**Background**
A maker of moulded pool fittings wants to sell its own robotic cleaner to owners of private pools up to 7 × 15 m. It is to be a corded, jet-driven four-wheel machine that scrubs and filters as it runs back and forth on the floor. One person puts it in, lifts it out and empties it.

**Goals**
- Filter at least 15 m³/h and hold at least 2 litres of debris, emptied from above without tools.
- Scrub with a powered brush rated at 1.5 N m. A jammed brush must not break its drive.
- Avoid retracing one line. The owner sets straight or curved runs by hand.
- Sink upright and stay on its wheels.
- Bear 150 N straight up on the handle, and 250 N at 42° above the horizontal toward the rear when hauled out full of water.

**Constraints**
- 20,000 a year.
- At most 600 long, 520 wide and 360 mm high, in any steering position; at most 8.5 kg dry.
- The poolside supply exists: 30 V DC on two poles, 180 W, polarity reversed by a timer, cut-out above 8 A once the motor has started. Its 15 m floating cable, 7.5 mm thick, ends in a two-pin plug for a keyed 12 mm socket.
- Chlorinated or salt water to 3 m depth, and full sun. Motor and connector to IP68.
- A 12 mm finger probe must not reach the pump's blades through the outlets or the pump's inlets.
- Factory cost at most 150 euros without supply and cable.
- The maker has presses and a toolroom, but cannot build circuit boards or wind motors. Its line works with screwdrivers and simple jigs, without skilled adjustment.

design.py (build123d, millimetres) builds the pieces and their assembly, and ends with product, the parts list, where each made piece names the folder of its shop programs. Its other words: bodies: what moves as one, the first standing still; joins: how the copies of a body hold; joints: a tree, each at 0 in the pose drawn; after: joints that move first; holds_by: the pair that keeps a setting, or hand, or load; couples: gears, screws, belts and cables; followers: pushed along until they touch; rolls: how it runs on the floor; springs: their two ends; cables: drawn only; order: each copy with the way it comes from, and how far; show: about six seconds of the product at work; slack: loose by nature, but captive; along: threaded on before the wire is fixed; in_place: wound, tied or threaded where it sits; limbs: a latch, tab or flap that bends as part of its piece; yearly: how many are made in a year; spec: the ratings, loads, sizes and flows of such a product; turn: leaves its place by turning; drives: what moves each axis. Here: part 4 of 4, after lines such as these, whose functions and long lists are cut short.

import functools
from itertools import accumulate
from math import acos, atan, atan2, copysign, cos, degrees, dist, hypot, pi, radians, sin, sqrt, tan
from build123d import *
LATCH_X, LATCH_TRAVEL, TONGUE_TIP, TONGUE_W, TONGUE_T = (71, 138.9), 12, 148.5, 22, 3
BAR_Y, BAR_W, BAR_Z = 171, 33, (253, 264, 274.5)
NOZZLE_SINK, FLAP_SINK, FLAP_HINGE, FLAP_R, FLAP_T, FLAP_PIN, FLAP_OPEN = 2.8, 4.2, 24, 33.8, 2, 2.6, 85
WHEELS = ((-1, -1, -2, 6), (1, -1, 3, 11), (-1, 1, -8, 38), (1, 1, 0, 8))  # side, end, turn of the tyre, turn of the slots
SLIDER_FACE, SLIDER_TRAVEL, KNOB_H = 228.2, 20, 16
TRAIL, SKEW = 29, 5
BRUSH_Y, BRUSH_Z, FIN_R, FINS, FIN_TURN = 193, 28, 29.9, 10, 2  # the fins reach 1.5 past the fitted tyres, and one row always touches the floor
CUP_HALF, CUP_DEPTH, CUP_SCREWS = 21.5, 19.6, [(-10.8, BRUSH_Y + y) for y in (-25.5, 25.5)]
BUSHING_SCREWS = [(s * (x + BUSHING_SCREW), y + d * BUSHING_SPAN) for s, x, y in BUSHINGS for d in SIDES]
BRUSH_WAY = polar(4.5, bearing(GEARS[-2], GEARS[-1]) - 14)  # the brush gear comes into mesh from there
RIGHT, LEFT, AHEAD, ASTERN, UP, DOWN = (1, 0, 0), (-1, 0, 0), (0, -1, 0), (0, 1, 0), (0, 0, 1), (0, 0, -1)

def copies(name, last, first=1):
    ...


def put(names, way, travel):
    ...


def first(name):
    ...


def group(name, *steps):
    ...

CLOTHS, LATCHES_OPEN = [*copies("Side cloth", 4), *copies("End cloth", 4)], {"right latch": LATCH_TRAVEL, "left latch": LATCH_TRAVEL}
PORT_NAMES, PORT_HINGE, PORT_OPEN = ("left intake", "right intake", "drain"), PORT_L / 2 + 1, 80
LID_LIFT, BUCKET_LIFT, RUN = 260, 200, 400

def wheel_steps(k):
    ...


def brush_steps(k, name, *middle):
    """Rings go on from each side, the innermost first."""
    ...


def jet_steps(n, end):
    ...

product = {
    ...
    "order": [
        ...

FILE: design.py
        group("filter", first("Filter bucket-1"), put(CLOTHS, UP, 160),
              *[put(copies(name, count), UP, 130) for name, count in (("Port flap", 2), ("Flap strip", 2), ("Intake screw", 4))], put("@cover 1", UP, 20), put("@cover 2", UP, 20)),
        put("@filter", UP, 140),
        group("handle", first("Handle-1"), put("Handle float-1", DOWN, 22), put("Handle grip-1", DOWN, 10), put(copies("Grip screw", 2), DOWN, 15)),
        group("top", first("Top housing-1"), put(copies("Side float", 2), UP, 100), put(copies("Shoulder trim", 2), UP, 40), put(copies("Trim screw", 4), DOWN, 85),
              *jet_steps(1, "Front"), *jet_steps(2, "Rear"),
              put("@handle", UP, 40), put(copies("Front handle screw", 2), UP, 30), put(copies("Rear handle screw", 2), DOWN, 40),
              put("Socket-1", DOWN, 35), *[put(name, UP, 30) for name in ("Socket nut-1", "Connector lock-1", "@plug", "Plug washer-1", "Strain relief-1")],
              put("Lid-1", UP, 60), *[{"put": [f"Latch-{n}"], "path": [[-s * LATCH_TRAVEL, 0, 0], [0, 0, 50]]} for n, s in ((1, 1), (2, -1))],
              put(copies("Latch spring", 2), UP, 50), put(copies("Grip cover", 2), UP, 50), put(copies("Lid screw", 4), DOWN, 45),
              put("@lead plug", DOWN, 20), put("Lead nut-1", DOWN, 20)),  # with the top held over the hull
        put("@top", UP, 100), put(copies("Tower screw", 4), DOWN, 165),
        brush_steps(0, "front brush"), brush_steps(1, "rear brush", "Brush gear-1"),
        put("@front brush", DOWN, 50), {"put": ["@rear brush"], "path": [[0, *BRUSH_WAY], [0, 0, -50]]}, put("Centre bushing-1", DOWN, 60),
        put(copies("Bushing screw", len(BUSHING_SCREWS)), DOWN, 55), put(copies("Cup screw", len(CUP_SCREWS)), DOWN, 55),
        *[put(f"{name}-{n}", out, 55) for n, out in ((1, LEFT), (2, RIGHT)) for name in ("Slot cover", "Spacer", "Drag spring")],
        *[step for k in range(len(WHEELS)) for step in wheel_steps(k)],
    ],
    "show": [
        {"move": {"slider": SLIDER_TRAVEL}, "seconds": 0.4},
        {"move": {"motor": 720, "rear flap": FLAP_OPEN, "left intake": PORT_OPEN, "right intake": PORT_OPEN}, "seconds": 0.4},
        {"move": {"motor": 28080, "roll": RUN, "front brush": round(degrees(RUN / BRUSH_Z))}, "seconds": 1.6, "steady": True},
        {"move": {"rear flap": 0, "front flap": FLAP_OPEN, "steering.slide": -TRAIL / 2, "steering.turn": SKEW}, "seconds": 0.5},
        {"move": {"motor": 0, "roll": 0, "front brush": 0}, "seconds": 1.6, "steady": True},
        {"move": {"front flap": 0, "left intake": 0, "right intake": 0, **LATCHES_OPEN}, "seconds": 0.4},
        {"move": {"lid": LID_LIFT}, "seconds": 0.6},
        {"move": {"filter": BUCKET_LIFT}, "seconds": 0.6},
    ],
    "spec": {
        "size": [450, 500, 330],
        "grams": 7400, "volts": 30, "watts": 180,
        "ip": 68,  # of motor and connector; the hull is flooded
        "loads": [
            {"on": "Handle-1", "newtons": 150, "way": list(UP), "at": [0, BAR_Y, BAR_Z[1]]},
            {"on": "Handle-1", "newtons": 250, "way": [0, 0.74, 0.67], "at": [0, BAR_Y, BAR_Z[1]]},  # hanging from it, full of water
            {"joint": "rear brush", "newton_metres": 1.5},
        ],
    },
}
